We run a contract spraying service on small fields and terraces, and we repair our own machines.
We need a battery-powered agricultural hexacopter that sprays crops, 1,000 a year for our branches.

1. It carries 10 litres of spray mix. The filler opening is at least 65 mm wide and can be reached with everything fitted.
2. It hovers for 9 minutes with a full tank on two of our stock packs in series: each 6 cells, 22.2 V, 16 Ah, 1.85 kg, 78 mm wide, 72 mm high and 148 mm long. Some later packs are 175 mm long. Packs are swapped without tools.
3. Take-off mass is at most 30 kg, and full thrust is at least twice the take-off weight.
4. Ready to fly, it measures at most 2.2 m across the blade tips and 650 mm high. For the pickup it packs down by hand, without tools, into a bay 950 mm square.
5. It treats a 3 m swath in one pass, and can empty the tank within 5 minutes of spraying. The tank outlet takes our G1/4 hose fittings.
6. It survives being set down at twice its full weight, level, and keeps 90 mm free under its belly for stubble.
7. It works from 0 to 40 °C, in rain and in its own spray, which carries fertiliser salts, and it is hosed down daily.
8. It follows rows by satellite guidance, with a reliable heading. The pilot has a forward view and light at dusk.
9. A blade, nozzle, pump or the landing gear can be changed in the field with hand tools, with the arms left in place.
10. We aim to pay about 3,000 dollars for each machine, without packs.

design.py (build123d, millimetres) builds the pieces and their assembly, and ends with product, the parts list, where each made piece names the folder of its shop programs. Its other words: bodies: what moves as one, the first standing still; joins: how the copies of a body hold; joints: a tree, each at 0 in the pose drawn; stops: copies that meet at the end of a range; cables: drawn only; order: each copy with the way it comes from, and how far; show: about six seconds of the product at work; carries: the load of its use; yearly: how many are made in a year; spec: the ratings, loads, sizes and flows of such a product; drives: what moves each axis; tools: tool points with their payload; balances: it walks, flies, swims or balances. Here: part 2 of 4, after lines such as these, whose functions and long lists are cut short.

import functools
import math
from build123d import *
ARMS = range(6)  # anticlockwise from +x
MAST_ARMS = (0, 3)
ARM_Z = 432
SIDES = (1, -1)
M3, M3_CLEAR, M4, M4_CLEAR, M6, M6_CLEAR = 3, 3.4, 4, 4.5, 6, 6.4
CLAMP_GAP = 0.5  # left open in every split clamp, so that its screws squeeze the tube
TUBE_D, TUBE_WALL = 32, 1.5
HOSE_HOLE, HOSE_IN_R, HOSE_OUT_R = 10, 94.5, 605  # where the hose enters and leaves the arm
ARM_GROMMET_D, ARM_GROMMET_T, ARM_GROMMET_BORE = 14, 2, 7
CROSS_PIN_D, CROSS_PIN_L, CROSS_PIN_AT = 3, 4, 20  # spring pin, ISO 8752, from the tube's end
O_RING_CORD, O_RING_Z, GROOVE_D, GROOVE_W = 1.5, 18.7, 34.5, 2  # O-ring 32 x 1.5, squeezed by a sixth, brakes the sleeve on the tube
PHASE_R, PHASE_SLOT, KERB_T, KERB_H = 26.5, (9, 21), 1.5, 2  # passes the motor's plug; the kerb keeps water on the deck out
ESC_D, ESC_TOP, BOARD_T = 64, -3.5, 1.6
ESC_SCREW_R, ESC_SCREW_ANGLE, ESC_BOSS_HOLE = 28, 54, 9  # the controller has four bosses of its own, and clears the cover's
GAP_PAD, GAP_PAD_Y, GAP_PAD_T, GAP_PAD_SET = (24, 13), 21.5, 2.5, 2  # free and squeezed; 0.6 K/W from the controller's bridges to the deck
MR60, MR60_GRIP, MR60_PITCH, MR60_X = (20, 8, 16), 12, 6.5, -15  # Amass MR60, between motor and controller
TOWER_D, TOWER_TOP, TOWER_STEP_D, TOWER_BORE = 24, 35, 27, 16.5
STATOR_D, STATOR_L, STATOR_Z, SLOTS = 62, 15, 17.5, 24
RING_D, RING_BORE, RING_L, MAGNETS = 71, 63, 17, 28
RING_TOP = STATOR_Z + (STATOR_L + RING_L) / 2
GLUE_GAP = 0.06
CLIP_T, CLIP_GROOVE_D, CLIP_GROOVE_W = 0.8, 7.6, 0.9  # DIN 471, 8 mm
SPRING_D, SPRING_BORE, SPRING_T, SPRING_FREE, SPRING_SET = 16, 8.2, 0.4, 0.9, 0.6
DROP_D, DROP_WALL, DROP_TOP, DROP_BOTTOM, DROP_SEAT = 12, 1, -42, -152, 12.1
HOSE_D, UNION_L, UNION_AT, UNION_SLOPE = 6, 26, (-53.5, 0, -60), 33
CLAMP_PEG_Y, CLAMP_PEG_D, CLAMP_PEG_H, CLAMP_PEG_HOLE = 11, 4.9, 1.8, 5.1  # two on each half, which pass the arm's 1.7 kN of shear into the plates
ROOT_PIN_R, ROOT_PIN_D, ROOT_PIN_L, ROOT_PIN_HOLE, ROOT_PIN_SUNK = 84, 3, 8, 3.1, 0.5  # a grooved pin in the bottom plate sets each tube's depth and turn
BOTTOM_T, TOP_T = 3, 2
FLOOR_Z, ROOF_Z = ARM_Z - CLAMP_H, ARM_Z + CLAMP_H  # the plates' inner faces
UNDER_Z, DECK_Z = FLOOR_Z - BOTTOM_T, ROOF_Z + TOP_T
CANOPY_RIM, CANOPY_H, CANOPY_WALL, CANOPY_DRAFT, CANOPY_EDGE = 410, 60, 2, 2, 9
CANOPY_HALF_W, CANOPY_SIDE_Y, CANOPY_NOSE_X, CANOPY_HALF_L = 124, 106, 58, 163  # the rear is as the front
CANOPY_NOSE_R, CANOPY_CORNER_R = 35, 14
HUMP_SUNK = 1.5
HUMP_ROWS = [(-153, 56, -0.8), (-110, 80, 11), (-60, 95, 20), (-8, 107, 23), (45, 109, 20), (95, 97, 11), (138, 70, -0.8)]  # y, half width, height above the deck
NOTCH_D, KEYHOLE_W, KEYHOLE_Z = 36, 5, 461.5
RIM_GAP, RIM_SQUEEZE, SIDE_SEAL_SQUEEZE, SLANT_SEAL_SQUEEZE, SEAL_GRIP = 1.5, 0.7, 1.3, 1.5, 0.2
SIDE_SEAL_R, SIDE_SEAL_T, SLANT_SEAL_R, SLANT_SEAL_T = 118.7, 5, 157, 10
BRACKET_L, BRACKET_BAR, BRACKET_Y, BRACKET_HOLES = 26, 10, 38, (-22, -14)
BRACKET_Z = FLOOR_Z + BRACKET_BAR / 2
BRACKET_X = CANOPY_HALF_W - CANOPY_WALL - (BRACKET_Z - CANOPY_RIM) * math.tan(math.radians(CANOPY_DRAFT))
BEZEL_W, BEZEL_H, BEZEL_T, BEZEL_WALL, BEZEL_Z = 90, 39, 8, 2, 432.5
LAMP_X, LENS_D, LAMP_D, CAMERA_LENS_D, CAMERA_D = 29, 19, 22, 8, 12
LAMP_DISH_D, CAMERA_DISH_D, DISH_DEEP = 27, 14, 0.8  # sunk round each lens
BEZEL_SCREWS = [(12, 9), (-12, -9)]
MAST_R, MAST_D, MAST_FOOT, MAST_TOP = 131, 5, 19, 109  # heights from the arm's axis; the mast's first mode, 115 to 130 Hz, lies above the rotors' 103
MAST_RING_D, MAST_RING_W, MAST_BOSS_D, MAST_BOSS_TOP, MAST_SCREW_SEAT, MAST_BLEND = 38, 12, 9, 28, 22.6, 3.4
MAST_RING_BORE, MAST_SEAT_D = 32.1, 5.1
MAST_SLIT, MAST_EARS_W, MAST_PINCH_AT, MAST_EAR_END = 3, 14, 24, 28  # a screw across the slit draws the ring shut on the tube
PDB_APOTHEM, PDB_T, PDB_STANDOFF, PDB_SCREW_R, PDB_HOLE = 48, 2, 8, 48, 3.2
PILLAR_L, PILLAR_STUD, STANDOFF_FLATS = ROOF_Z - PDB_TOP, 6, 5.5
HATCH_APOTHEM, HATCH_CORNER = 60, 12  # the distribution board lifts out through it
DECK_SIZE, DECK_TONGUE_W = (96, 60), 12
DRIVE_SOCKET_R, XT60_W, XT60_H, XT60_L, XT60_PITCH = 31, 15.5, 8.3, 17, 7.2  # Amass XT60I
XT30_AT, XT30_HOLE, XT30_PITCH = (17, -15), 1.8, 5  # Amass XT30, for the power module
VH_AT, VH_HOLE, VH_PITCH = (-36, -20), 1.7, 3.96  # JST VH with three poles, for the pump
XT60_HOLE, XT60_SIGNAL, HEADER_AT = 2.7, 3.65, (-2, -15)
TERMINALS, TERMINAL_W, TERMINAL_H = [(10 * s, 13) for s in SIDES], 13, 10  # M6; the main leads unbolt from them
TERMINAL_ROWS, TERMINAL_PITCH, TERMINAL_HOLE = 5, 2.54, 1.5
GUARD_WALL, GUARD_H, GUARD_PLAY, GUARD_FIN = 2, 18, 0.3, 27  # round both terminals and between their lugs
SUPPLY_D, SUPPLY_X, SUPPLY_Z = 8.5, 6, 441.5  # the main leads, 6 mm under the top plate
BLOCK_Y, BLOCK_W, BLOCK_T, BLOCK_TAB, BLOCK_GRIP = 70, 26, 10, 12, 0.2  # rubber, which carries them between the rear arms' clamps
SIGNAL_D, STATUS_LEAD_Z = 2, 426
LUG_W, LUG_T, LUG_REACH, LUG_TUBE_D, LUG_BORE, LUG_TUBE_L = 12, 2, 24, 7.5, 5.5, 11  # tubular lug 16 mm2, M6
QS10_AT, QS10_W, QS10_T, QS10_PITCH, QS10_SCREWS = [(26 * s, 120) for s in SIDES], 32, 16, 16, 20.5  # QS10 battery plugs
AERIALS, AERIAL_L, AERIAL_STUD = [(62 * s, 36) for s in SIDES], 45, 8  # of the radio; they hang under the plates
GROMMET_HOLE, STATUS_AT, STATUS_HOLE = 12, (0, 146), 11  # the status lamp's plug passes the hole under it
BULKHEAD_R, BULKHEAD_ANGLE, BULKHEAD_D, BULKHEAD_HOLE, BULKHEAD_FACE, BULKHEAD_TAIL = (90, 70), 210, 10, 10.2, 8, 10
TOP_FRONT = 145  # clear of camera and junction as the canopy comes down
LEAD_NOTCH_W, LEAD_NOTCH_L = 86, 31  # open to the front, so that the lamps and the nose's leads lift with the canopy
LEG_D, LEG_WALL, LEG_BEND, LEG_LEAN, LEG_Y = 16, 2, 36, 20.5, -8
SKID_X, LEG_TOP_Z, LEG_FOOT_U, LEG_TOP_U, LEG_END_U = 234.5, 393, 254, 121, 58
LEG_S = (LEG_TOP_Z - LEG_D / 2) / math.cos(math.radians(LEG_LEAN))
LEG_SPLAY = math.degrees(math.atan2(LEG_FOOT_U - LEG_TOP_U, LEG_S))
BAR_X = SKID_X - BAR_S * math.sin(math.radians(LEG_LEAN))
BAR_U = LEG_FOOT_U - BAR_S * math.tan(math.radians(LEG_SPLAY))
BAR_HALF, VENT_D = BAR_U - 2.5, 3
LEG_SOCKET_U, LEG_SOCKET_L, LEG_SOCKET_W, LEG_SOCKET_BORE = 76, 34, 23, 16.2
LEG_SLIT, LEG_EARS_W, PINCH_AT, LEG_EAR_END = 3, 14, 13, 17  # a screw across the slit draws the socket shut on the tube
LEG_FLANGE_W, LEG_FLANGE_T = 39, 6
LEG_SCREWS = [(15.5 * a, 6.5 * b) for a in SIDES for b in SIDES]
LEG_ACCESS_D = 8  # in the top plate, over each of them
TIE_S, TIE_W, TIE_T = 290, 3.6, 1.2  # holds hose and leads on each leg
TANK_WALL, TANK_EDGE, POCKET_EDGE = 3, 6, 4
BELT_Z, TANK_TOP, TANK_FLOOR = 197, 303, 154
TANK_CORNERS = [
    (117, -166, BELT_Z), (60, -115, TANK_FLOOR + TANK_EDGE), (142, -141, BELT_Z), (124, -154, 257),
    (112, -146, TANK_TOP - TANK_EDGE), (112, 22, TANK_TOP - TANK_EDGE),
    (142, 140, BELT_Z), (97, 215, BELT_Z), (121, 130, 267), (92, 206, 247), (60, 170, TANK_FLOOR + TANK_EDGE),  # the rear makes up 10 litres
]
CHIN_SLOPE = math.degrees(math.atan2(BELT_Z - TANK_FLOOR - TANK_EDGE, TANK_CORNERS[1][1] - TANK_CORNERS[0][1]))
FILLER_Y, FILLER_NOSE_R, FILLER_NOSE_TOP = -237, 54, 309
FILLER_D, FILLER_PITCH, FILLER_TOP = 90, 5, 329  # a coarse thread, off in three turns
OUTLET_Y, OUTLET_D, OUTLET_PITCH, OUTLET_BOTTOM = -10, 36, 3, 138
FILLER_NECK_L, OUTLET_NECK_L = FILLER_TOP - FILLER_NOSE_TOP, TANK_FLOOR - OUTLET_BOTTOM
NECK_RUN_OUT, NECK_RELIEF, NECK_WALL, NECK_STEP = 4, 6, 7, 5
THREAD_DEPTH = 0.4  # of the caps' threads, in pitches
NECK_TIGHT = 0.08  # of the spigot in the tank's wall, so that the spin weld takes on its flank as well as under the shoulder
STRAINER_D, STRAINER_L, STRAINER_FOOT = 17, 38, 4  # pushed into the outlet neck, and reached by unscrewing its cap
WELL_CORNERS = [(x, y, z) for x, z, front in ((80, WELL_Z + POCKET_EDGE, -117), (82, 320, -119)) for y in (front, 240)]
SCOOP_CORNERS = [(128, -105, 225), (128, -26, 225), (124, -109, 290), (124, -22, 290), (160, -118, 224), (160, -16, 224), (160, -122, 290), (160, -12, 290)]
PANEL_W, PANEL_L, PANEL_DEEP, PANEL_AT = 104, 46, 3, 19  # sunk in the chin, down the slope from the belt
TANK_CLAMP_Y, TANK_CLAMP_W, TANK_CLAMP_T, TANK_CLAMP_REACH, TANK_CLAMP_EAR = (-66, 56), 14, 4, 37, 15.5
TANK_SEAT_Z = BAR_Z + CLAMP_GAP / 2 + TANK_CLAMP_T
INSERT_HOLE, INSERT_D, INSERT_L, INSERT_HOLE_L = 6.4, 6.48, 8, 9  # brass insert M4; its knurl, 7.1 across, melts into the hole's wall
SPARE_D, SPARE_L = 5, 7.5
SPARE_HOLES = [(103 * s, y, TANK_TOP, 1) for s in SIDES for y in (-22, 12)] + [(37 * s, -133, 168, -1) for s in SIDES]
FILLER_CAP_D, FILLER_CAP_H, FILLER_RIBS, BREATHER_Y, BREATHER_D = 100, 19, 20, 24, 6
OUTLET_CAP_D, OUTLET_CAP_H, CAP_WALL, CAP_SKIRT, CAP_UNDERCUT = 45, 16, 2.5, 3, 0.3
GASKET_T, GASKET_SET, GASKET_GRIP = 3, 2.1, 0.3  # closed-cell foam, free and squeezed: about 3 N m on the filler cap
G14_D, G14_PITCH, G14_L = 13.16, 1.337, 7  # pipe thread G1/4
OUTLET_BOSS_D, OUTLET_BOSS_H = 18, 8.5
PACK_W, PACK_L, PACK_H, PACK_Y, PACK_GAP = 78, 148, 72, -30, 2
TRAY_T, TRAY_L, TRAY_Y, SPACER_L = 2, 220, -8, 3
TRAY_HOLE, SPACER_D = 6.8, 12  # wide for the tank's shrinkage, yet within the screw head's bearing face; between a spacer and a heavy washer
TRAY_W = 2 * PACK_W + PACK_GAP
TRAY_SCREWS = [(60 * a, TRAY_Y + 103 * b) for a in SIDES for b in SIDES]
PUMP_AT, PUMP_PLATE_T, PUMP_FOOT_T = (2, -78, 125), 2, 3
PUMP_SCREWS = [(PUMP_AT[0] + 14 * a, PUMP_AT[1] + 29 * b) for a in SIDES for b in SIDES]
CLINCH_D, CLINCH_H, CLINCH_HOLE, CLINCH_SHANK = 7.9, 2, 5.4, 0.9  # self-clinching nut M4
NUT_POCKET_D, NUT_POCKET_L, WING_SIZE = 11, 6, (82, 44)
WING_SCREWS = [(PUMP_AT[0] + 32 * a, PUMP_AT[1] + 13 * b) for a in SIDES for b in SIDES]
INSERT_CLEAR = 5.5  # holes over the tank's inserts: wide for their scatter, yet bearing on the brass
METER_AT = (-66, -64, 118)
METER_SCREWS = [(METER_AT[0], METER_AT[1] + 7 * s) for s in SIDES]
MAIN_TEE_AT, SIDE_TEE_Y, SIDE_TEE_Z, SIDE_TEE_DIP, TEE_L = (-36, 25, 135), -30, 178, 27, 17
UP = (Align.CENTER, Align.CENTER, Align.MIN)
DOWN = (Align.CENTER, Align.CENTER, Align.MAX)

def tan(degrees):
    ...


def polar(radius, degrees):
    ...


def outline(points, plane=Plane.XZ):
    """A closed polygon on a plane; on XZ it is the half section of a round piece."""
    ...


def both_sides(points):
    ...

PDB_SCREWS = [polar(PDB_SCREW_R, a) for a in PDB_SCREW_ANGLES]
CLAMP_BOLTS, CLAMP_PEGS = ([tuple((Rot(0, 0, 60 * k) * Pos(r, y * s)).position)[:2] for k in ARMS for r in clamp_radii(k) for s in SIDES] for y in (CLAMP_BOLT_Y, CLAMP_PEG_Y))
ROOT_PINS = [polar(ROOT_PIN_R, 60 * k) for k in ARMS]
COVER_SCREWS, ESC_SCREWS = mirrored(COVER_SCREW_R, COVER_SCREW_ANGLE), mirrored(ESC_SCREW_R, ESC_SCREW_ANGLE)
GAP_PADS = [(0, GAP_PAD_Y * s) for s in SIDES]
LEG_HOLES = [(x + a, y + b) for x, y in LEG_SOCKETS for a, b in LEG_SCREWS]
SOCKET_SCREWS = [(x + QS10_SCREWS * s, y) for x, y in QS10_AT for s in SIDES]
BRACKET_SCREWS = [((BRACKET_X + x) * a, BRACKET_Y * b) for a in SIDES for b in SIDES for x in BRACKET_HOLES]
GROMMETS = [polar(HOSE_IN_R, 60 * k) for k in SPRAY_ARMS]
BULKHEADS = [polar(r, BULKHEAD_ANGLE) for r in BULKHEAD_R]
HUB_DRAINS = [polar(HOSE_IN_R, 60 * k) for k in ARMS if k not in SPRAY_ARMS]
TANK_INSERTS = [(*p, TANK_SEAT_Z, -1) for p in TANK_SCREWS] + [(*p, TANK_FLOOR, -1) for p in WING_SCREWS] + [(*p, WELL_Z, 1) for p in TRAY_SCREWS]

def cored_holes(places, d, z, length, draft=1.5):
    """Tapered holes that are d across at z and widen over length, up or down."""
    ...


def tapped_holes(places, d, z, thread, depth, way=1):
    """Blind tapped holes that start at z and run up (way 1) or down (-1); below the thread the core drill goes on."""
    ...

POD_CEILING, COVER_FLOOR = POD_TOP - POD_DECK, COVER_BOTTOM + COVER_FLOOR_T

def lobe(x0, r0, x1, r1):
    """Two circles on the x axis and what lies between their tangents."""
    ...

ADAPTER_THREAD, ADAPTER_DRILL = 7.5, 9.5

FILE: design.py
def hub_outline(inset):
    corners = [(CANOPY_NOSE_X, -CANOPY_HALF_L), (CANOPY_HALF_W, -CANOPY_SIDE_Y), (CANOPY_HALF_W, CANOPY_SIDE_Y), (CANOPY_NOSE_X, CANOPY_HALF_L)]
    with BuildSketch() as plan:
        Polygon(*both_sides(corners), align=None)
        fillet(plan.vertices().filter_by(lambda v: abs(v.Y) > CANOPY_HALF_L - 1), CANOPY_NOSE_R)
        fillet(plan.vertices().filter_by(lambda v: abs(v.X) > CANOPY_HALF_W - 1), CANOPY_CORNER_R)
        if inset:
            offset(amount=-inset)
    return plan.sketch


def make_bottom_plate():
    with BuildPart() as plate:
        with BuildSketch():
            add(hub_outline(CANOPY_WALL + RIM_GAP))
            small = CLAMP_BOLTS + BRACKET_SCREWS + PDB_SCREWS + SOCKET_SCREWS + HUB_DRAINS
            for places, d in ((small, M3_CLEAR), (ROOT_PINS, ROOT_PIN_D), (CLAMP_PEGS, CLAMP_PEG_HOLE), (LEG_HOLES, M4_CLEAR), (AERIALS, M6_CLEAR),
                              (GROMMETS, GROMMET_HOLE), (BULKHEADS, BULKHEAD_HOLE), ([STATUS_AT], STATUS_HOLE)):
                with Locations(*places):
                    Circle(d / 2, mode=Mode.SUBTRACT)
            with Locations(*QS10_AT):
                RectangleRounded(QS10_W + 0.6, QS10_T + 0.6, 1, mode=Mode.SUBTRACT)
            with Locations((0, BLOCK_Y)):
                RectangleRounded(BLOCK_TAB, BLOCK_T, 0.5, mode=Mode.SUBTRACT)
        extrude(amount=BOTTOM_T)
    return plate.part


def make_top_plate():
    with BuildSketch() as hatch:
        RegularPolygon(HATCH_APOTHEM, 6, major_radius=False, rotation=30)
        fillet(hatch.vertices(), HATCH_CORNER)
    with BuildPart() as plate:
        with BuildSketch():
            add(hub_outline(CANOPY_WALL + 3.5))
            Rectangle(2 * CANOPY_HALF_W, 2 * TOP_FRONT, mode=Mode.INTERSECT)
            add(hatch.sketch, mode=Mode.SUBTRACT)
            with Locations((0, -TOP_FRONT)):
                RectangleRounded(LEAD_NOTCH_W, 2 * LEAD_NOTCH_L, 6, mode=Mode.SUBTRACT)
            for places, d in ((CLAMP_BOLTS, M3_CLEAR), (CLAMP_PEGS, CLAMP_PEG_HOLE), (LEG_HOLES, LEG_ACCESS_D)):
                with Locations(*places):
                    Circle(d / 2, mode=Mode.SUBTRACT)
        extrude(amount=TOP_T)
    return plate.part


def make_avionics_deck():
    """Carries the flight controller in the top plate's hatch, on three pillars."""
    with BuildPart() as deck:
        with BuildSketch() as plan:
            Rectangle(*DECK_SIZE)
            Rectangle(DECK_TONGUE_W, PDB_SCREW_R + DECK_TONGUE_W / 2, align=(Align.CENTER, Align.MAX))
            fillet(plan.vertices(), 4)
            with Locations(*PDB_SCREWS):
                Circle(M3_CLEAR / 2, mode=Mode.SUBTRACT)
        extrude(amount=TOP_T)
    return deck.part


def make_edge_bracket():
    """Its outer end, on x = 0, leans with the canopy's wall."""
    half, lean = BRACKET_BAR / 2, BRACKET_BAR / 2 * tan(CANOPY_DRAFT)
    with BuildPart() as bracket:
        extrude(outline([(-BRACKET_L, -half), (lean, -half), (-lean, half), (-BRACKET_L, half)]), half, both=True)
        with Locations(*[(x, 0) for x in BRACKET_HOLES]):
            Cylinder(M3 / 2, BRACKET_BAR, mode=Mode.SUBTRACT)
        with Locations(Rot(0, 90 - CANOPY_DRAFT, 0)):
            add(tapped_holes([(0, 0)], M3, 0, ADAPTER_THREAD, ADAPTER_DRILL, -1), mode=Mode.SUBTRACT)
    return bracket.part


def hump_section(y, half_width, high, inset):
    """Across the canopy at y: a level crown that flows down into the deck on both sides."""
    foot, flank = CANOPY_RIM + CANOPY_H - HUMP_SUNK - inset, 14 + 1.25 * high
    crown = half_width - flank - 0.4 * inset
    half = [(half_width - 0.4 * inset, 0), (crown + 0.72 * flank, 0.17), (crown + 0.45 * flank, 0.56), (crown + 0.2 * flank, 0.87), (crown - 0.1 * flank, 0.965), (0.5 * crown, 0.99)]
    points = both_sides([(x, foot + (high + HUMP_SUNK) * f) for x, f in half])
    with BuildSketch(Plane.XZ.offset(-y)) as section:
        with BuildLine():
            add(Edge.make_spline([Vector(p) for p in points], parameters=[0, 1, 2, 3, 4, 6, 10, 12, 13, 14, 15, 16]))
            Polyline(points[-1], (points[-1][0], foot - 2), (points[0][0], foot - 2), points[0])
        make_face()
    return section.sketch


@functools.cache
def canopy_body(inset):
    """The canopy as a solid, less inset on every side but the open one."""
    with BuildPart() as hump:
        loft([hump_section(*row, inset) for row in HUMP_ROWS])
    with BuildPart() as body:
        with BuildSketch(Plane.XY.offset(CANOPY_RIM)):
            add(hub_outline(inset))
        extrude(amount=CANOPY_H - inset, taper=CANOPY_DRAFT)
        fillet(body.edges().group_by(Axis.Z)[-1], CANOPY_EDGE - inset)
        add(hump.part)
    return body.part


def notch_outline(bottom, keyhole, more=0):
    """Round an arm, down to the height bottom; the antenna's lead passes in the keyhole over the tube."""
    r, low, high, neck = NOTCH_D / 2 + more, bottom - ARM_Z, KEYHOLE_Z - ARM_Z, KEYHOLE_W / 2 + more
    with BuildSketch() as notch:
        Circle(r)
        Polygon(*both_sides([(r - low * tan(2), low), (r, 0)]), align=None)
        if keyhole:
            with Locations((0, high)):
                Circle(neck)
            Polygon(*both_sides([(neck + 1, 0), (neck, high)]), align=None)
    return notch.sketch


def arm_notches():
    with BuildPart() as notches:
        for k in ARMS:
            with BuildSketch(Plane(origin=(*polar(100, 60 * k), ARM_Z), x_dir=(*polar(1, 60 * k + 90), 0), z_dir=(*polar(1, 60 * k), 0))):
                add(notch_outline(CANOPY_RIM - 1, k in MAST_ARMS))
            extrude(amount=80)
    return notches.part


def arm_seal(thick, squeeze, keyhole):
    """Slid on the tube, which runs along z; it stands on the bottom plate and fills the canopy's notch."""
    with BuildPart() as seal:
        with BuildSketch():
            add(notch_outline(FLOOR_Z - squeeze, keyhole, squeeze))
            Circle(TUBE_D / 2 - SEAL_GRIP, mode=Mode.SUBTRACT)
            if keyhole:
                with Locations((0, KEYHOLE_Z - ARM_Z)):
                    Circle(1.1, mode=Mode.SUBTRACT)
                    Rectangle(0.4, KEYHOLE_W, align=(Align.CENTER, Align.MIN), mode=Mode.SUBTRACT)  # the lead is pressed in through this slit
        extrude(amount=thick)
    return seal.part


def make_side_seal():
    return arm_seal(SIDE_SEAL_T, SIDE_SEAL_SQUEEZE, True)


def make_slant_seal():
    return arm_seal(SLANT_SEAL_T, SLANT_SEAL_SQUEEZE, False)


def canopy_moulding():
    with BuildPart() as canopy:
        add(canopy_body(0))
        add(canopy_body(CANOPY_WALL), mode=Mode.SUBTRACT)
        add(arm_notches(), mode=Mode.SUBTRACT)
    return canopy.part


# The bezel's back on the canopy's nose, and the four screws' seats on its sides; z points outward
NOSE_PLACE = Pos(0, -CANOPY_HALF_L + (BEZEL_Z - CANOPY_RIM) * tan(CANOPY_DRAFT), BEZEL_Z) * Rot(90 - CANOPY_DRAFT, 0, 0)
BRACKET_PLACES = [Pos(BRACKET_X * a, BRACKET_Y * b, BRACKET_Z) * Rot(0, 0, 90 - 90 * a) for a in SIDES for b in SIDES]
CANOPY_SCREW_PLACES = [p * Rot(0, 90 - CANOPY_DRAFT, 0) * Pos(0, 0, CANOPY_WALL) for p in BRACKET_PLACES]
BEZEL_EYES = [(-LAMP_X, LENS_D, LAMP_D), (0, CAMERA_LENS_D, CAMERA_D), (LAMP_X, LENS_D, LAMP_D)]
CANOPY_HOLES = [(NOSE_PLACE * Pos(x, 0), d + 1) for x, _, d in BEZEL_EYES] + [(NOSE_PLACE * Pos(*p), 2.4) for p in BEZEL_SCREWS] + [(p, M3_CLEAR) for p in CANOPY_SCREW_PLACES]


def make_canopy():
    with BuildPart() as canopy:
        add(canopy_moulding())
        for place, d in CANOPY_HOLES:
            with Locations(place):
                Cylinder(d / 2, 4 * CANOPY_WALL, mode=Mode.SUBTRACT)
    return canopy.part


def bezel_body(inset):
    with BuildPart() as body:
        with BuildSketch():
            SlotOverall(BEZEL_W - 2 * inset, BEZEL_H - 2 * inset)
        extrude(amount=BEZEL_T - inset, taper=4)
        fillet(body.edges().group_by(Axis.Z)[-1], 2.5 - inset)
    return body.part


def make_bezel():
    ceiling = BEZEL_T - BEZEL_WALL
    with BuildPart() as bezel:
        add(bezel_body(0))
        add(bezel_body(BEZEL_WALL), mode=Mode.SUBTRACT)
        with BuildSketch():
            for x, _, d in BEZEL_EYES:
                with Locations((x, 0)):
                    Circle(d / 2 + 1.3)  # sleeves for lamps and camera
            with Locations(*BEZEL_SCREWS):
                Circle(2.2)
        extrude(amount=ceiling + 0.5, taper=-1)
        for x, lens, d in BEZEL_EYES:
            add(cored_holes([(x, 0)], d + 0.1, ceiling, -ceiling, 0.6), mode=Mode.SUBTRACT)
            add(cored_holes([(x, 0)], lens + 0.4, BEZEL_T, -BEZEL_WALL), mode=Mode.SUBTRACT)
        for x, d in ((-LAMP_X, LAMP_DISH_D), (0, CAMERA_DISH_D), (LAMP_X, LAMP_DISH_D)):
            with Locations((x, 0, BEZEL_T)):
                Cone(d / 2 - DISH_DEEP, d / 2, DISH_DEEP, align=DOWN, mode=Mode.SUBTRACT)
        add(cored_holes(BEZEL_SCREWS, 1.7, ceiling, -ceiling, 0.6), mode=Mode.SUBTRACT)  # pilots for 2.2 mm tapping screws
    return bezel.part


def mast_clamp_outline():
    with BuildSketch() as section:
        Circle(MAST_RING_D / 2)
        Rectangle(MAST_BOSS_D, MAST_BOSS_TOP, align=(Align.CENTER, Align.MIN))
        Rectangle(MAST_SCREW_SEAT, MAST_BOSS_D, align=(Align.MIN, Align.CENTER))
        Rectangle(MAST_EAR_END, MAST_EARS_W, align=(Align.MAX, Align.CENTER))
        fillet(section.vertices().filter_by(lambda v: Vector(v).length > MAST_RING_D / 2 + 1), 1)
        fillet(section.vertices().filter_by(lambda v: Vector(v).length < MAST_RING_D / 2 + 1), MAST_BLEND)
    return section.sketch


def make_mast_clamp():
    """In the arm's frame: the mast stands along y, the screw that sets it upright lies along x, the slit is opposite."""
    with BuildPart() as clamp:
        extrude(mast_clamp_outline(), MAST_RING_W / 2, both=True)
        Cylinder(MAST_RING_BORE / 2, MAST_RING_W, mode=Mode.SUBTRACT)
        Box(MAST_EAR_END, MAST_SLIT, MAST_RING_W, align=(Align.MAX, Align.CENTER, Align.CENTER), mode=Mode.SUBTRACT)
        Cylinder(M3 / 2, MAST_SCREW_SEAT, rotation=(0, 90, 0), align=UP, mode=Mode.SUBTRACT)
        with Locations(Location((0, MAST_FOOT, 0), (-90, 0, 0))):
            Cylinder(MAST_SEAT_D / 2, MAST_BOSS_TOP - MAST_FOOT, align=UP, mode=Mode.SUBTRACT)
        with Locations(Location((-MAST_PINCH_AT, 0, 0), (-90, 0, 0))):
            Cylinder(M3_CLEAR / 2, MAST_EARS_W / 2, align=UP, mode=Mode.SUBTRACT)
            Cylinder(M3 / 2, MAST_EARS_W / 2, align=DOWN, mode=Mode.SUBTRACT)
    return clamp.part

def make_lead_block():
    """Stands on y = 0 with its tab in the bottom plate. The leads are pressed in through its slits, and the top plate bears on it."""
    high, slit = ROOF_Z - FLOOR_Z + 2 * BLOCK_GRIP, 0.5
    with BuildPart() as block:
        with BuildSketch():
            Rectangle(BLOCK_W, high, align=(Align.CENTER, Align.MIN))
            Rectangle(BLOCK_TAB + slit + 2 * BLOCK_GRIP, BOTTOM_T, align=(Align.CENTER, Align.MAX))
            with Locations(*[(SUPPLY_X * s, SUPPLY_Z - FLOOR_Z) for s in SIDES]):
                Circle(SUPPLY_D / 2, mode=Mode.SUBTRACT)
                Rectangle(slit, high, align=(Align.CENTER, Align.MIN), mode=Mode.SUBTRACT)
            with Locations((0, STATUS_LEAD_Z - FLOOR_Z)):
                Circle(SIGNAL_D / 2 + 0.1, mode=Mode.SUBTRACT)
                Rectangle(slit, high, align=(Align.CENTER, Align.MAX), mode=Mode.SUBTRACT)
        extrude(amount=BLOCK_T)
    return block.part


GUARD_POCKET = TERMINAL_W + GUARD_PLAY
GUARD_W = TERMINALS[0][0] - TERMINALS[1][0] + GUARD_POCKET + 2 * GUARD_WALL


def make_terminal_guard():
    """Stands on the board, held down by the lugs. They lie in its notches and can't turn, and its fin keeps them apart."""
    pockets = [(x, 0) for x, _ in TERMINALS]
    with BuildPart() as guard:
        with BuildSketch():
            RectangleRounded(GUARD_W, GUARD_POCKET + 2 * GUARD_WALL, GUARD_WALL)
            RectangleRounded(GUARD_WALL, GUARD_FIN, 0.6, align=(Align.CENTER, Align.MIN))
        extrude(amount=GUARD_H, taper=0.8)
        with BuildSketch():
            with Locations(*pockets):
                RectangleRounded(GUARD_POCKET, GUARD_POCKET, 0.4)
            RectangleRounded(GUARD_W - 2 * GUARD_POCKET - 4 * GUARD_WALL, GUARD_POCKET, 0.4)
        extrude(amount=GUARD_H, taper=-0.8, mode=Mode.SUBTRACT)
        with BuildSketch(Plane.XY.offset(TERMINAL_H - GUARD_PLAY)):
            with Locations(*pockets):
                Rectangle(LUG_W, TERMINAL_W, align=(Align.CENTER, Align.MIN))
        extrude(amount=GUARD_H - TERMINAL_H + GUARD_PLAY, taper=-1, mode=Mode.SUBTRACT)
    return guard.part


def make_distribution_board():
    with BuildPart() as board:
        with BuildSketch():
            RegularPolygon(PDB_APOTHEM, 6, major_radius=False, rotation=30)
            with Locations(*PDB_SCREWS):
                Circle(PDB_HOLE / 2, mode=Mode.SUBTRACT)
            with Locations(*TERMINALS), GridLocations(TERMINAL_PITCH, TERMINAL_PITCH, TERMINAL_ROWS, TERMINAL_ROWS):
                Circle(TERMINAL_HOLE / 2, mode=Mode.SUBTRACT)
            with PolarLocations(DRIVE_SOCKET_R, len(ARMS)), GridLocations(0, XT60_PITCH, 1, 2):
                Circle(XT60_HOLE / 2, mode=Mode.SUBTRACT)
            with PolarLocations(DRIVE_SOCKET_R + XT60_SIGNAL, len(ARMS)):
                SlotOverall(2, 1, rotation=90, mode=Mode.SUBTRACT)
            for at, pitch, poles, d in ((XT30_AT, XT30_PITCH, 2, XT30_HOLE), (VH_AT, VH_PITCH, 3, VH_HOLE)):
                with Locations(at), GridLocations(pitch, 0, poles, 1):
                    Circle(d / 2, mode=Mode.SUBTRACT)
        extrude(amount=PDB_T)
    return board.part


# ================= Skids: x is u, y is s, z stands square to the leaning plane

SKID_PATH = [(LEG_END_U, LEG_S), (LEG_TOP_U, LEG_S), (LEG_FOOT_U, 0), (-LEG_FOOT_U, 0), (-LEG_TOP_U, LEG_S), (-LEG_END_U, LEG_S)]
SKID_BOLTS = [Location((LEG_SOCKET_U * s, LEG_S, 0), (LEG_LEAN, 0, 0)) for s in SIDES]  # level in the craft


def make_skid():
    with BuildPart() as skid:
        with BuildLine() as path:
            FilletPolyline(*SKID_PATH, radius=LEG_BEND)
        with BuildSketch(Plane(origin=SKID_PATH[0], z_dir=(1, 0, 0))):
            Circle(LEG_D / 2)
            Circle(LEG_D / 2 - LEG_WALL, mode=Mode.SUBTRACT)
        sweep(path=path.line)
        with Locations(*SKID_BOLTS):
            Cylinder(M4 / 2 + 0.1, 2 * LEG_D, mode=Mode.SUBTRACT)
    return skid.part


def make_crossbar():
    with BuildPart() as bar:
        with BuildSketch(Plane.YZ):
            Circle(LEG_D / 2)
            Circle(LEG_D / 2 - LEG_WALL, mode=Mode.SUBTRACT)
        extrude(amount=BAR_HALF + LEG_D, both=True)
        for s in SIDES:  # mitred along each leg, and coped to it
            leg = Plane(origin=(BAR_U * s, 0, 0), x_dir=(0, 0, 1), z_dir=(-s * tan(LEG_SPLAY), 1, 0))
            split(bisect_by=Plane(origin=(BAR_HALF * s, 0, 0), z_dir=(s, tan(LEG_SPLAY), 0)), keep=Keep.BOTTOM)
            with Locations(leg):
                Cylinder(LEG_D / 2, 3 * LEG_D, mode=Mode.SUBTRACT)
        Cylinder(VENT_D / 2, LEG_D, rotation=(90, 0, 0), align=UP, mode=Mode.SUBTRACT)  # vent for welding
    return bar.part


LEG_SOCKET_TOP = UNDER_Z - LEG_TOP_Z


def leg_socket_section():
    with BuildSketch() as section:
        Circle(LEG_SOCKET_W / 2)
        Rectangle(LEG_SOCKET_W, LEG_SOCKET_TOP, align=(Align.CENTER, Align.MIN))
        Rectangle(LEG_EARS_W, LEG_EAR_END, align=(Align.CENTER, Align.MAX))
        with Locations((0, LEG_SOCKET_TOP)):
            Rectangle(LEG_FLANGE_W, LEG_FLANGE_T, align=(Align.CENTER, Align.MAX))
        fillet(section.vertices().filter_by(lambda v: v.Y > LEG_SOCKET_TOP - LEG_FLANGE_T - 0.1 or v.Y < 0.1 - LEG_EAR_END), 1)
        Circle(LEG_SOCKET_BORE / 2, mode=Mode.SUBTRACT)
    return section.sketch


def make_leg_socket():
    """z runs along the tube, y up."""
    with BuildPart() as socket:
        extrude(leg_socket_section(), LEG_SOCKET_L / 2, both=True)
        Cylinder(M4 / 2 + 0.1, LEG_SOCKET_W, rotation=(0, 90, 0), mode=Mode.SUBTRACT)
        Box(LEG_SLIT, LEG_EAR_END, LEG_SOCKET_L, align=(Align.CENTER, Align.MAX, Align.CENTER), mode=Mode.SUBTRACT)
        with Locations(Location((0, -PINCH_AT, 0), (0, 90, 0))):
            Cylinder(M4_CLEAR / 2, LEG_EARS_W / 2, align=UP, mode=Mode.SUBTRACT)
            Cylinder(M4 / 2, LEG_EARS_W / 2, align=DOWN, mode=Mode.SUBTRACT)
        with Locations(*[Location((x, LEG_SOCKET_TOP, z), (90, 0, 0)) for x, z in LEG_SCREWS]):
            Cylinder(M4 / 2, LEG_FLANGE_T + 1, align=UP, mode=Mode.SUBTRACT)
    return socket.part


# ================= Tank


def rounded(corners, radius):
    """A facetted body with rounded edges, radius outside its corners."""
    with BuildPart() as body:
        ConvexPolyhedron(corners, align=Align.NONE)
        if radius:
            offset(amount=radius)
    return body.part


def clamp_pockets():
    """Corners of the four pockets that the clamps' tabs reach into."""
    rings = [(0, TANK_SEAT_Z), (3, TANK_SEAT_Z - 3), (6, TANK_FLOOR - 4)]
    back = BAR_X - TANK_CLAMP_REACH - 10
    return [[(x * s, y + (10 + more) * side, z) for more, z in rings for x in (back - more, BAR_X + 30) for side in SIDES] for s in SIDES for y in TANK_CLAMP_Y]


def chin_plane(inset=0):
    """The slope under the filler nose; its normal points down and forward."""
    return Plane(origin=(0, TANK_CORNERS[0][1], BELT_Z), x_dir=(1, 0, 0), z_dir=(0, -tan(CHIN_SLOPE), -1)).offset(TANK_EDGE - inset)


@functools.cache
def tank_body(inset):
    """The tank as a solid, less inset all round."""
    base = BELT_Z - 15
    with BuildPart() as blend:  # of the nose into the front wall
        with BuildSketch(Plane.XY.offset(base)):
            Polygon(*both_sides([(45 - inset, -191 + inset / 2), (103 - inset, -136 + inset / 2), (103 - inset, -124)]), align=None)
        extrude(amount=TANK_TOP - 0.5 - inset - base, taper=1.1)
        fillet(blend.edges().group_by(Axis.Z)[-1], 5 - inset)
        split(bisect_by=chin_plane(inset), keep=Keep.BOTTOM)
    with BuildPart() as nose:
        with BuildSketch(Plane.XY.offset(base)):
            with Locations((0, FILLER_Y)):
                Circle(FILLER_NOSE_R - inset)
                Rectangle(2 * (FILLER_NOSE_R - inset), 135, align=(Align.CENTER, Align.MIN))
        extrude(amount=FILLER_NOSE_TOP - inset - base, taper=1.1)
        fillet(nose.edges().group_by(Axis.Z)[-1], 5 - inset)
        split(bisect_by=chin_plane(inset), keep=Keep.BOTTOM)
        fillet(nose.faces().filter_by(chin_plane(inset))[0].edges().filter_by(lambda e: e.center().Z > base + 1), 5 - inset)
        add(blend.part)
    with BuildPart() as tank:
        add(rounded(both_sides(TANK_CORNERS), TANK_EDGE - inset))
        add(nose.part)
        scoops = [[(x * s, y, z) for x, y, z in SCOOP_CORNERS] for s in SIDES]
        for corners in [both_sides(WELL_CORNERS), *scoops]:
            add(rounded(corners, POCKET_EDGE + inset), mode=Mode.SUBTRACT)
        for corners in clamp_pockets():
            add(rounded(corners, inset), mode=Mode.SUBTRACT)
        with BuildSketch(chin_plane(PANEL_DEEP + inset)):
            with Locations((0, -PANEL_AT)):
                RectangleRounded(PANEL_W - 8 + inset, PANEL_L - 8 + inset, 3)
        extrude(amount=PANEL_DEEP + inset + 0.5, taper=-45, mode=Mode.SUBTRACT)
        holes = [(*at, INSERT_HOLE, INSERT_HOLE_L) for at in TANK_INSERTS] + [(*at, SPARE_D, SPARE_L) for at in SPARE_HOLES]
        holes += [(*p, TANK_FLOOR, -1, NUT_POCKET_D, NUT_POCKET_L) for p in PUMP_SCREWS]
        for x, y, z, way, d, deep in holes:  # the wall closes behind each insert
            with BuildPart(mode=Mode.SUBTRACT) as pocket:
                with Locations(Location((x, y, z - way * (deep + inset)), (90 - 90 * way, 0, 0))):
                    Cylinder(d / 2 + inset, deep + inset + 4, align=UP)
                if inset:
                    fillet(pocket.edges().filter_by(GeomType.CIRCLE).sort_by(Axis.Z)[0 if way > 0 else -1], inset)
    return tank.part


FILLER_HOLE, OUTLET_HOLE = FILLER_D - 2 * NECK_STEP, OUTLET_D - 2 * NECK_STEP


def creases(body, angle):
    """The edges at which two faces meet with a kink of more than angle."""
    normals = {}
    for face in body.faces():
        for edge in face.edges():
            if edge.length > 0.01:
                normals.setdefault(edge, []).append(face.normal_at(edge.position_at(0.5)))
    return [edge for edge, pair in normals.items() if len(pair) == 2 and pair[0].get_angle(pair[1]) > angle]


def make_tank():
    with BuildPart() as room:
        add(tank_body(TANK_WALL))
        # The melt rounds the corners inside: at the pockets, at the inserts, and along the foot of the nose
        fillet([e for e in creases(room.part, 20) if e.is_closed or e.center().Z < TANK_FLOOR + TANK_WALL + 1 or (e.center().Y > -140 and e.center().Z < TANK_TOP - 8 and abs(e.center().X) > 100)], TANK_WALL / 2)
        fillet([e for e in creases(room.part, 50) if e.center().Y < -130 and e.center().Z > TANK_TOP - 8], TANK_WALL - 0.3)
    with BuildPart() as tank:
        add(tank_body(0))
        add(room.part, mode=Mode.SUBTRACT)
        for y, z, d in ((FILLER_Y, FILLER_NOSE_TOP, FILLER_HOLE), (OUTLET_Y, TANK_FLOOR, OUTLET_HOLE)):
            with Locations((0, y, z)):
                Cylinder(d / 2, 3 * TANK_WALL, mode=Mode.SUBTRACT)
    return tank.part


def neck_profiles(d, pitch, length):
    """A neck that is spin-welded into the tank, its shoulder on z = 0: thread, spigot and bore, as (r, z)."""
    r, pilot, bore, lead_in = d / 2, d / 2 - NECK_STEP + NECK_TIGHT / 2, d / 2 - NECK_WALL, 0.65 * pitch
    return [(r - lead_in, length), (r, length - lead_in), (r, 0)], [(pilot - 0.4, -TANK_WALL), (pilot, 0.4 - TANK_WALL), (pilot, 0), (r, 0)], [(bore, length), (bore, -TANK_WALL)]


def tank_neck(d, pitch, length):
    outside, pilot, bore = neck_profiles(d, pitch, length)
    with BuildPart() as neck:
        revolve(outline(outside + pilot[-2::-1] + bore[::-1]), Axis.Z)
    return neck.part


def make_filler_neck():
    return tank_neck(FILLER_D, FILLER_PITCH, FILLER_NECK_L)


def make_outlet_neck():
    return tank_neck(OUTLET_D, OUTLET_PITCH, OUTLET_NECK_L)


def make_tank_clamp():
    """Half a clamp, standing on the crossbar's axis, which runs along y; the long tab reaches under the tank."""
    r, foot = LEG_D / 2 + TANK_CLAMP_T - 0.5, CLAMP_GAP / 2
    with BuildPart() as clamp:
        revolve(outline([(0, -TANK_CLAMP_W / 2 - 1.3), (r, -TANK_CLAMP_W / 2 - 1), (r, TANK_CLAMP_W / 2 + 1), (0, TANK_CLAMP_W / 2 + 1.3)], Plane.XY), Axis.Y)
        split(bisect_by=Plane.XY.offset(foot))
        with BuildSketch(Plane.XY.offset(foot)):
            with Locations((-TANK_CLAMP_EAR - 4.5, 0)):
                RectangleRounded(TANK_CLAMP_EAR + TANK_CLAMP_REACH + 11.5, TANK_CLAMP_W, 5, align=(Align.MIN, Align.CENTER))
        extrude(amount=TANK_CLAMP_T, taper=1.5)
        with Locations((TANK_CLAMP_REACH, 0)):
            Cylinder(M4 + 1, foot, align=UP)  # the halves meet here, so that the tank's screw comes tight; the ear bolt squeezes the bar
        Cylinder(LEG_D / 2, 2 * TANK_CLAMP_W, rotation=(90, 0, 0), mode=Mode.SUBTRACT)
        for x, d in ((-TANK_CLAMP_EAR, M3_CLEAR), (TANK_CLAMP_REACH, M4_CLEAR)):
            add(cored_holes([(x, 0)], d, foot + TANK_CLAMP_T, -foot - TANK_CLAMP_T, 1), mode=Mode.SUBTRACT)
    return clamp.part


def cap_core(d, pitch):
    return round(d - 2 * THREAD_DEPTH * pitch, 1)


def screw_cap(thread_d, pitch, outer_d, height, ribs):
    """A ribbed cap as moulded, with its ceiling on z = 0, open downward."""
    r, rim = thread_d / 2 + CAP_SKIRT, CAP_WALL - height
    with BuildPart() as cap:
        revolve(outline([(0, rim), (r + 0.35, rim), (r, CAP_WALL - 0.8), (r - 0.8, CAP_WALL), (0, CAP_WALL)]), Axis.Z)
        with BuildSketch(Plane.XY.offset(rim)):
            with PolarLocations(outer_d / 2, ribs):
                RectangleRounded(4, 3, 1, align=(Align.MAX, Align.CENTER))
        extrude(amount=height - 1.5, taper=1)
        add(cored_holes([(0, 0)], cap_core(thread_d, pitch) - 0.4, 0, -height, 0.55), mode=Mode.SUBTRACT)
    return cap.part


def cap_thread(d, height):
    """The thread, and its relief under the ceiling, which keeps the gasket in."""
    r = d / 2
    with BuildPart() as room:
        revolve(outline([(0, 0), (r + CAP_UNDERCUT, 0), (r + CAP_UNDERCUT, -NECK_RELIEF), (r, -NECK_RELIEF), (r, -height), (0, -height)]), Axis.Z)
    return room.part


def filler_cap_moulding():
    r = FILLER_D / 2 + CAP_SKIRT - CAP_WALL
    with BuildPart() as cap:
        add(screw_cap(FILLER_D, FILLER_PITCH, FILLER_CAP_D, FILLER_CAP_H, FILLER_RIBS))
        revolve(outline([(r - 1.5, CAP_WALL), (r - 1, CAP_WALL + 1), (r + 1, CAP_WALL + 1), (r + 1.5, CAP_WALL)]), Axis.Z)  # raised rim
        with Locations((0, BREATHER_Y)):
            Cylinder(BREATHER_D / 2, CAP_WALL, align=UP, mode=Mode.SUBTRACT)
    return cap.part


def make_filler_cap():
    with BuildPart() as cap:
        add(filler_cap_moulding())
        add(cap_thread(FILLER_D, FILLER_CAP_H), mode=Mode.SUBTRACT)
    return cap.part


def outlet_cap_moulding():
    with BuildPart() as cap:
        add(screw_cap(OUTLET_D, OUTLET_PITCH, OUTLET_CAP_D, OUTLET_CAP_H, 12))
        with BuildSketch():
            Circle(OUTLET_BOSS_D / 2 + 0.1)
        extrude(amount=OUTLET_BOSS_H, taper=1)
        add(cored_holes([(0, 0)], G14_D - 2, OUTLET_BOSS_H, -OUTLET_CAP_H, 1), mode=Mode.SUBTRACT)
    return cap.part


def make_outlet_cap():
    with BuildPart() as cap:
        add(outlet_cap_moulding())
        add(cap_thread(OUTLET_D, OUTLET_CAP_H), mode=Mode.SUBTRACT)
        Cylinder(G14_D / 2, OUTLET_CAP_H * 2, mode=Mode.SUBTRACT)  # G1/4
    return cap.part


def gasket(d):
    with BuildPart() as ring:
        with BuildSketch():
            Circle(d / 2 + CAP_UNDERCUT + GASKET_GRIP)  # grips in its cap
            Circle(d / 2 - NECK_WALL + GASKET_GRIP, mode=Mode.SUBTRACT)
        extrude(amount=GASKET_T)
    return ring.part


def make_filler_gasket():
    return gasket(FILLER_D)


def make_outlet_gasket():
    return gasket(OUTLET_D)


def make_battery_tray():
    with BuildPart() as tray:
        with BuildSketch():
            with Locations((0, TRAY_Y)):
                RectangleRounded(TRAY_W, TRAY_L, 10)
            for s in SIDES:
                with Locations(*[(s * PACK_W / 2, TRAY_Y + 18 * k) for k in range(-4, 5)]):
                    SlotOverall(56, 7, rotation=25 * s, mode=Mode.SUBTRACT)
            with Locations(*TRAY_SCREWS):
                Circle(TRAY_HOLE / 2, mode=Mode.SUBTRACT)
        extrude(amount=TRAY_T)
    return tray.part


def make_pump_bracket():
    with BuildPart() as bracket:
        with BuildSketch() as plan:
            with Locations(PUMP_AT[:2]):
                Rectangle(42, 76)
                Rectangle(*WING_SIZE)
            with Locations((METER_AT[0] - 8, METER_AT[1])):
                Rectangle(PUMP_AT[0] - METER_AT[0], 26, align=(Align.MIN, Align.CENTER))
            fillet(plan.vertices(), 5)
            for places, d in ((WING_SCREWS, INSERT_CLEAR), (PUMP_SCREWS, CLINCH_HOLE), (METER_SCREWS, M3_CLEAR)):
                with Locations(*places):
                    Circle(d / 2, mode=Mode.SUBTRACT)
        extrude(amount=PUMP_PLATE_T)
    return bracket.part


# ================= Standard parts

HEX_KEY = {M3: 2.5, M4: 3}
BUTTON = {M3: (5.7, 2), M4: (7.6, 2.5), M6: (10.5, 4)}  # head and key


def make_cap_screw(d, length):
    """ISO 4762."""
    head = {M3: 5.5, M4: 7}[d] / 2
    with BuildPart() as screw:
        revolve(outline([(0, -length), (0.38 * d, -length), (d / 2, 0.12 * d - length), (d / 2, 0), (head, 0), (head, 0.9 * d), (0.9 * head, d), (0, d)]), Axis.Z)
        with BuildSketch(Plane.XY.offset(d)):
            RegularPolygon(HEX_KEY[d] / 2, 6, major_radius=False)
        extrude(amount=-0.55 * d, mode=Mode.SUBTRACT)
    return screw.part


def make_button_screw(d, length):
    """ISO 7380."""
    head, high = BUTTON[d][0] / 2, 0.55 * d
    with BuildPart() as screw:
        with BuildSketch(Plane.XZ):
            with BuildLine():
                Polyline((0.42 * d, high), (0, high), (0, -length), (0.38 * d, -length), (d / 2, 0.12 * d - length), (d / 2, 0), (head, 0), (head, 0.15 * high))
                RadiusArc((head, 0.15 * high), (0.42 * d, high), -1.2 * d)
            make_face()
        revolve(axis=Axis.Z)
        with BuildSketch(Plane.XY.offset(high)):
            RegularPolygon(BUTTON[d][1] / 2, 6, major_radius=False)
        extrude(amount=-0.6 * high, mode=Mode.SUBTRACT)
    return screw.part


def make_bezel_screw():
    """Tapping screw 2.2 x 6.5."""
    with BuildPart() as screw:
        revolve(outline([(0, -6.5), (0.2, -6.5), (1.1, -4.74), (1.1, 0), (2.1, 0), (2.1, 1.06), (1.4, 1.83), (0, 1.83)]), Axis.Z)
    return screw.part


def make_locknut(d):
    """ISO 10511."""
    flats = {M3: 5.5, M4: 7}[d]
    with BuildPart() as nut:
        with BuildSketch():
            RegularPolygon(flats / 2, 6, major_radius=False)
        extrude(amount=0.8 * d)
        Cylinder(0.47 * flats, d + 1, align=UP)
        Cylinder(d / 2, d + 1, align=UP, mode=Mode.SUBTRACT)
    return nut.part


def make_aerial_nut():
    """ISO 4035, M6."""
    with BuildPart() as nut:
        Cylinder(5.8, 3, align=UP)
        chamfer(nut.edges().filter_by(GeomType.CIRCLE), 0.7)
        with BuildSketch():
            RegularPolygon(5, 6, major_radius=False)
            Circle(M6 / 2, mode=Mode.SUBTRACT)
        extrude(amount=3, mode=Mode.INTERSECT)
    return nut.part


def make_clinch_nut():
    """M4; its body stands on z = 0, its shank lies in the sheet."""
    with BuildPart() as nut:
        Cylinder(CLINCH_D / 2, CLINCH_H, align=UP)
        Cylinder(CLINCH_HOLE / 2, CLINCH_SHANK, align=DOWN)
        Hole(M4 / 2)
    return nut.part


def bush(outer, bore, length, align=UP):
    with BuildPart() as ring:
        Cylinder(outer / 2, length, align=align)
        Cylinder(bore / 2, length, align=align, mode=Mode.SUBTRACT)
    return ring.part


def hexagon_post(length, thread):
    """A brass standoff, tapped M3 from its top."""
    with BuildPart() as post:
        Cylinder(0.59 * STANDOFF_FLATS, length, align=UP)
        chamfer(post.edges().filter_by(GeomType.CIRCLE), 0.08 * STANDOFF_FLATS)  # turned ends, which cut the hexagon's corners
        with BuildSketch():
            RegularPolygon(STANDOFF_FLATS / 2, 6, major_radius=False, rotation=30)
        extrude(amount=length, mode=Mode.INTERSECT)
        with Locations((0, 0, length)):
            Cylinder(M3 / 2, thread, align=DOWN, mode=Mode.SUBTRACT)
    return post.part


def make_pillar():
    with BuildPart() as pillar:
        add(hexagon_post(PILLAR_L, PILLAR_STUD))
        revolve(outline([(0, 0), (1.2, 0), (1.2, -0.75), (M3 / 2, -0.75), (M3 / 2, 0.3 - PILLAR_STUD), (1.2, -PILLAR_STUD), (0, -PILLAR_STUD)]), Axis.Z)
    return pillar.part


def make_drag_spring():
    """Drawn at its free height, its inner rim on z = 0 and its outer rim below."""
    rim, cone = SPRING_D / 2, SPRING_FREE - SPRING_T
    with BuildPart() as disc:
        revolve(outline([(SPRING_BORE / 2, 0), (rim, -cone), (rim, -SPRING_FREE), (SPRING_BORE / 2, -SPRING_T)]), Axis.Z)
    return disc.part


def make_o_ring():
    with BuildPart() as ring:
        Torus((TUBE_D + O_RING_CORD) / 2, O_RING_CORD / 2)
    return ring.part


def plain_pin(d, length, bore=0):
    with BuildPart() as pin:
        Cylinder(d / 2, length, align=UP)
        chamfer(pin.edges().filter_by(GeomType.CIRCLE), 0.3)
        if bore:
            Cylinder(bore / 2, length, align=UP, mode=Mode.SUBTRACT)
    return pin.part


def make_cross_pin():
    with BuildPart() as pin:
        add(plain_pin(CROSS_PIN_D, CROSS_PIN_L, CROSS_PIN_D - 1.2))
        Box(CROSS_PIN_D, 0.3, CROSS_PIN_L, align=(Align.MIN, Align.CENTER, Align.MIN), mode=Mode.SUBTRACT)
    return pin.part


def make_circlip():
    inner, lug, width, gap = CLIP_GROOVE_D / 2, 3.2, 1.5, 1.8
    with BuildPart() as ring:
        with BuildSketch():
            with Locations((0, 0.2 * width)):
                Circle(inner + 0.8 * width)
            with Locations((0, -0.6 * inner)):
                Rectangle(6.6, inner + lug, align=(Align.CENTER, Align.MAX))
            Circle(inner + lug, mode=Mode.INTERSECT)
            Circle(inner, mode=Mode.SUBTRACT)
            Rectangle(gap, 2 * inner + lug, align=(Align.CENTER, Align.MAX), mode=Mode.SUBTRACT)
            with Locations((-2.1, -5.4), (2.1, -5.4)):
                Circle(0.6, mode=Mode.SUBTRACT)
        extrude(amount=CLIP_T)
    return ring.part


def make_lug():
    """Its palm lies on z = 0, its tube points along x."""
    with BuildPart() as lug:
        with BuildSketch():
            Circle(LUG_W / 2)
            Rectangle(LUG_W / 2, LUG_W, align=(Align.MIN, Align.CENTER))
            Circle(M6_CLEAR / 2, mode=Mode.SUBTRACT)
        extrude(amount=LUG_T)
        for x, wide, high, corner in ((LUG_W / 2, LUG_W, LUG_T, 0.4), (LUG_REACH - LUG_TUBE_L, LUG_TUBE_D, LUG_TUBE_D, LUG_TUBE_D / 2 - 0.02)):
            with BuildSketch(Plane.YZ.offset(x)):
                RectangleRounded(wide, high, corner, align=(Align.CENTER, Align.MIN))
        loft()
        with Locations(Location((LUG_REACH, 0, LUG_TUBE_D / 2), (0, -90, 0))):
            Cylinder(LUG_TUBE_D / 2, LUG_TUBE_L, align=UP)
            Cylinder(LUG_BORE / 2, LUG_TUBE_L - 1, align=UP, mode=Mode.SUBTRACT)
    return lug.part


def make_terminal():
    with BuildPart() as terminal:
        Box(TERMINAL_W, TERMINAL_W, TERMINAL_H, align=UP)
        with Locations((0, 0, TERMINAL_H)):
            Cylinder(M6 / 2, TERMINAL_H - 2, align=DOWN, mode=Mode.SUBTRACT)
    return terminal.part


def make_rim_seal():
    """Foam tape on the bottom plate's edge, drawn at its free thickness."""
    with BuildPart() as tape:
        extrude(hub_outline(CANOPY_WALL - RIM_SQUEEZE), BOTTOM_T, dir=(0, 0, 1))
        chamfer(tape.edges().group_by(Axis.Z)[-1], RIM_SQUEEZE)
        extrude(hub_outline(CANOPY_WALL + RIM_GAP), BOTTOM_T, dir=(0, 0, 1), mode=Mode.SUBTRACT)
    return tape.part


def make_grommet():
    """Pushed in from above until its barb springs out under the plate."""
    r, plate = GROMMET_HOLE / 2, BOTTOM_T
    with BuildPart() as grommet:
        revolve(outline([(4, 1.5), (4.5, 2), (7.4, 2), (8, 1.4), (8, 0), (r, 0), (r, -plate), (r + 0.5, -plate), (r - 0.6, -plate - 2), (4, -plate - 2)]), Axis.Z)
    return grommet.part


def make_arm_grommet():
    """As it lies in the wall of the tube, which runs along x; pushed in from below until its barb springs out."""
    r = TUBE_D / 2
    with BuildPart() as grommet:
        for d, outer in ((ARM_GROMMET_D, r + ARM_GROMMET_T), (HOSE_HOLE + 1.2, r - TUBE_WALL)):
            with BuildPart():
                Cylinder(d / 2, TUBE_D, align=DOWN)
                for radius, mode in ((outer, Mode.INTERSECT), (outer - ARM_GROMMET_T, Mode.SUBTRACT)):
                    Cylinder(radius, TUBE_D, rotation=(0, 90, 0), mode=mode)
        with Locations((0, 0, -r)):
            Cylinder(HOSE_HOLE / 2, TUBE_WALL + ARM_GROMMET_T - 0.5, align=UP)
        Cylinder(ARM_GROMMET_BORE / 2, TUBE_D, align=DOWN, mode=Mode.SUBTRACT)
    return grommet.part


def cable_tie(*beside, head=180):
    """Drawn round a tube, which runs along z, and round what lies beside it along x; beside: their diameters."""
    with BuildSketch() as bundle:
        add(lobe(0, LEG_D / 2, LEG_D / 2 + sum(beside) - beside[-1] / 2, beside[-1] / 2))
    with BuildPart() as tie:
        with BuildSketch():
            offset(bundle.sketch, TIE_T)
            with PolarLocations(LEG_D / 2, 1, head):
                RectangleRounded(4.6, 6.4, 1, align=(Align.MIN, Align.CENTER))  # head, its tail cut off
            add(bundle.sketch, mode=Mode.SUBTRACT)
        extrude(amount=TIE_W / 2, both=True)
    return tie.part


# ================= Bought units

COIL_Z = STATOR_Z - 3.5


def make_stator():
    with BuildPart() as stator:
        with BuildSketch(Plane.XY.offset(STATOR_Z)):
            with PolarLocations(STATOR_D / 2, SLOTS):
                Rectangle(1.4, 6.4, align=(Align.MAX, Align.CENTER))  # pole shoes
                Rectangle(14, 2.4, align=(Align.MAX, Align.CENTER))
            Circle(STATOR_D / 2 - 0.05, mode=Mode.INTERSECT)
            Circle(18.5)
            Circle((TOWER_D + GLUE_GAP) / 2, mode=Mode.SUBTRACT)
        extrude(amount=STATOR_L)
        with BuildSketch(Plane.XY.offset(COIL_Z)):
            with PolarLocations(24.2, SLOTS):
                Trapezoid(6.8, 10, 83, rotation=90)  # coils
        extrude(amount=STATOR_L + 2 * (STATOR_Z - COIL_Z))
    return stator.part


def make_magnet_ring():
    with BuildPart() as ring:
        with BuildSketch(Plane.XY.offset(RING_TOP)):
            Circle(RING_D / 2)
            Circle(RING_D / 2 - 1.8, mode=Mode.SUBTRACT)
            with PolarLocations(RING_BORE / 2, MAGNETS):
                Rectangle(2.4, 6, align=(Align.MIN, Align.CENTER))
        extrude(amount=-RING_L)
    return ring.part


MOTOR_SOCKET = Pos(MR60_X, 0, ESC_TOP - BOARD_T - MR60[1] / 2) * Plane.YZ.location

def make_speed_controller():
    with BuildPart() as esc:
        with BuildSketch(Plane.XY.offset(ESC_TOP)):
            Circle(ESC_D / 2)
            for places, d in ((ESC_SCREWS, M3_CLEAR), (COVER_SCREWS, ESC_BOSS_HOLE)):
                with Locations(*places):
                    Circle(d / 2, mode=Mode.SUBTRACT)
            with Locations((ESC_D / 2, 0)):
                RectangleRounded(27, PHASE_SLOT[1], 2, mode=Mode.SUBTRACT)  # the motor's leads pass to the socket underneath
        extrude(amount=-BOARD_T)
        with BuildSketch(Plane.XY.offset(ESC_TOP)):
            with Locations(*GAP_PADS):
                Rectangle(*GAP_PAD)  # potted bridges
        extrude(amount=POD_CEILING - GAP_PAD_SET - ESC_TOP)
        with Locations((0, 0, ESC_TOP)):
            Box(10, 10, 1.5, align=UP)
        with Locations(*[Location((0, 18 * s, ESC_TOP - BOARD_T - 3.8), (0, 90, 0)) for s in SIDES]):
            Cylinder(4, 22)  # capacitors
        with Locations(MOTOR_SOCKET):
            add(xt_socket(*MR60))
    return esc.part


def cuboid(size):
    with BuildPart() as block:
        Box(*size, align=UP)
    return block.part


NOZZLE_CAP_Z, VALVE_Z, NOZZLE_PORT = -23, -8, 12
FITTING_D, COLLAR_T, HOSE_GRIP = 11, 2.5, 9


def make_nozzle_body():
    """Clamp-on body with a diaphragm check valve along x; the drop tube's end is on z = 0."""
    with BuildPart() as body:
        revolve(outline([(0, NOZZLE_CAP_Z - 8), (G14_D / 2, NOZZLE_CAP_Z - 8), (G14_D / 2, -2), (8, 0), (8, 14), (0, 14)]), Axis.Z)
        with Locations((0, 0, 11)):
            Box(9, 23, 5)  # clamp ears
        with BuildSketch(Plane.XY.offset(VALVE_Z)):
            Polygon((0, 0), (0, 6), (13, 6), (13, 9), (17, 9), (17, 10.5), (29, 10.5), (29, 5), (34, 5), (34, 0), align=None)
        revolve(axis=Axis((0, 0, VALVE_Z), (1, 0, 0)))
        with BuildSketch(Plane.YZ.offset(18)):
            with Locations((0, VALVE_Z)):
                with PolarLocations(10.5, 8):
                    Circle(1.5)
        extrude(amount=10)
        Cylinder(DROP_D / 2, 14, align=UP, mode=Mode.SUBTRACT)
        Cylinder(DROP_D / 2 - DROP_WALL - 0.25, NOZZLE_PORT, align=UP)  # push-in port, whose collet holds the hose
        with Locations((0, 0, NOZZLE_PORT)):
            Cylinder(HOSE_D / 2 + 0.05, HOSE_GRIP, align=DOWN, mode=Mode.SUBTRACT)
        Cylinder(1.5, 80, mode=Mode.SUBTRACT)
    return body.part


def make_nozzle_cap():
    """Winged cap nut with its flat-fan tip."""
    with BuildPart() as cap:
        revolve(outline([(0, -20), (3, -20), (4, -16), (8, -16), (9, -9), (10, -8), (10, 0), (0, 0)]), Axis.Z)
        extrude(outline(both_sides([(10, -15), (12.5, -13), (12.5, -1)]), Plane.YZ), 1.5, both=True)  # wings
        Cylinder(G14_D / 2, 8, align=DOWN, mode=Mode.SUBTRACT)
        Cylinder(0.75, 20, align=DOWN, mode=Mode.SUBTRACT)
    return cap.part


def port(length):
    with BuildPart() as leg:
        revolve(outline([(0, 0), (FITTING_D / 2 - 1.3, 0), (FITTING_D / 2 - 1.3, length - 11), (FITTING_D / 2, length - 9.5), (FITTING_D / 2, length), (0, length)]), Axis.Z)
    return leg.part


def push_in(length, turns):
    with BuildPart() as fitting:
        with Locations(*turns):
            add(port(length))
        with Locations(*turns):
            Cylinder(2, length, align=UP, mode=Mode.SUBTRACT)
        with Locations(*[t * Pos(0, 0, length) for t in turns]):
            Cylinder(HOSE_D / 2 + 0.05, HOSE_GRIP, align=DOWN, mode=Mode.SUBTRACT)
    return fitting.part


UNION_PORTS = [Rot(0, 90 * s, 0) for s in SIDES]
TEE_PORTS = [*UNION_PORTS, Rot(-90, 0, 0)]


def make_union():
    return push_in(UNION_L / 2, UNION_PORTS)


def make_tee():
    return push_in(TEE_L, TEE_PORTS)


ELBOW_AXIS, ELBOW_REACH, SUCTION_D = 15, 27, 10


def make_outlet_elbow():
    with BuildPart() as elbow:
        with BuildSketch():
            RegularPolygon(8, 6, major_radius=False)
        extrude(amount=5.5)
        Cylinder(G14_D / 2, G14_L, align=DOWN)
        Cylinder(7.5, ELBOW_AXIS + 7, align=UP)
        with Locations(Location((0, 0, ELBOW_AXIS), (0, 90, 0))):
            Cylinder(6.5, ELBOW_REACH, align=UP)
            with Locations((0, 0, 9)):
                Cylinder(9, ELBOW_REACH - 9, align=UP)
                Cylinder(SUCTION_D / 2 + 0.05, ELBOW_REACH, align=UP, mode=Mode.SUBTRACT)
            Cylinder(3.5, ELBOW_REACH, align=UP, mode=Mode.SUBTRACT)
        with Locations((0, 0, ELBOW_AXIS + 4)):
            Cylinder(4, 40, align=DOWN, mode=Mode.SUBTRACT)
    return elbow.part


def make_strainer():
    """A cage on a push-fit foot; the mesh over its windows isn't drawn"""
    r, foot = STRAINER_D / 2, OUTLET_D / 2 - NECK_WALL + 0.04
    with BuildPart() as cage:
        outside = [(foot, 0), (foot, STRAINER_FOOT - 0.5), (foot - 0.5, STRAINER_FOOT), (r, STRAINER_FOOT), (r, STRAINER_L), (0, STRAINER_L)]
        revolve(outline([*outside, (0, STRAINER_L - 1.5), (r - 1.2, STRAINER_L - 1.5), (r - 1.2, 0)]), Axis.Z)
        with Locations((0, 0, STRAINER_FOOT + 1)), PolarLocations(r, 4):
            Box(r, r, STRAINER_L - STRAINER_FOOT - 4, align=UP, mode=Mode.SUBTRACT)
    return cage.part


def make_breather():
    with BuildPart() as valve:
        with BuildSketch():
            SlotOverall(32, 11)
        extrude(amount=2.5, taper=15)
        Cylinder(5, 4.5, align=UP)
        r = BREATHER_D / 2
        revolve(outline([(0, 0), (r, 0), (r, -CAP_WALL), (r + 0.6, -CAP_WALL), (r - 0.6, -CAP_WALL - 2.5), (0, -CAP_WALL - 2.5)]), Axis.Z)  # barbed stem
        Cylinder(1, 14, mode=Mode.SUBTRACT)
    return valve.part


PUMP_INLET, PUMP_OUTLET, PUMP_LEAD = (-8, -36, -16), (-38, 22, 10), (-21, -21, 12)
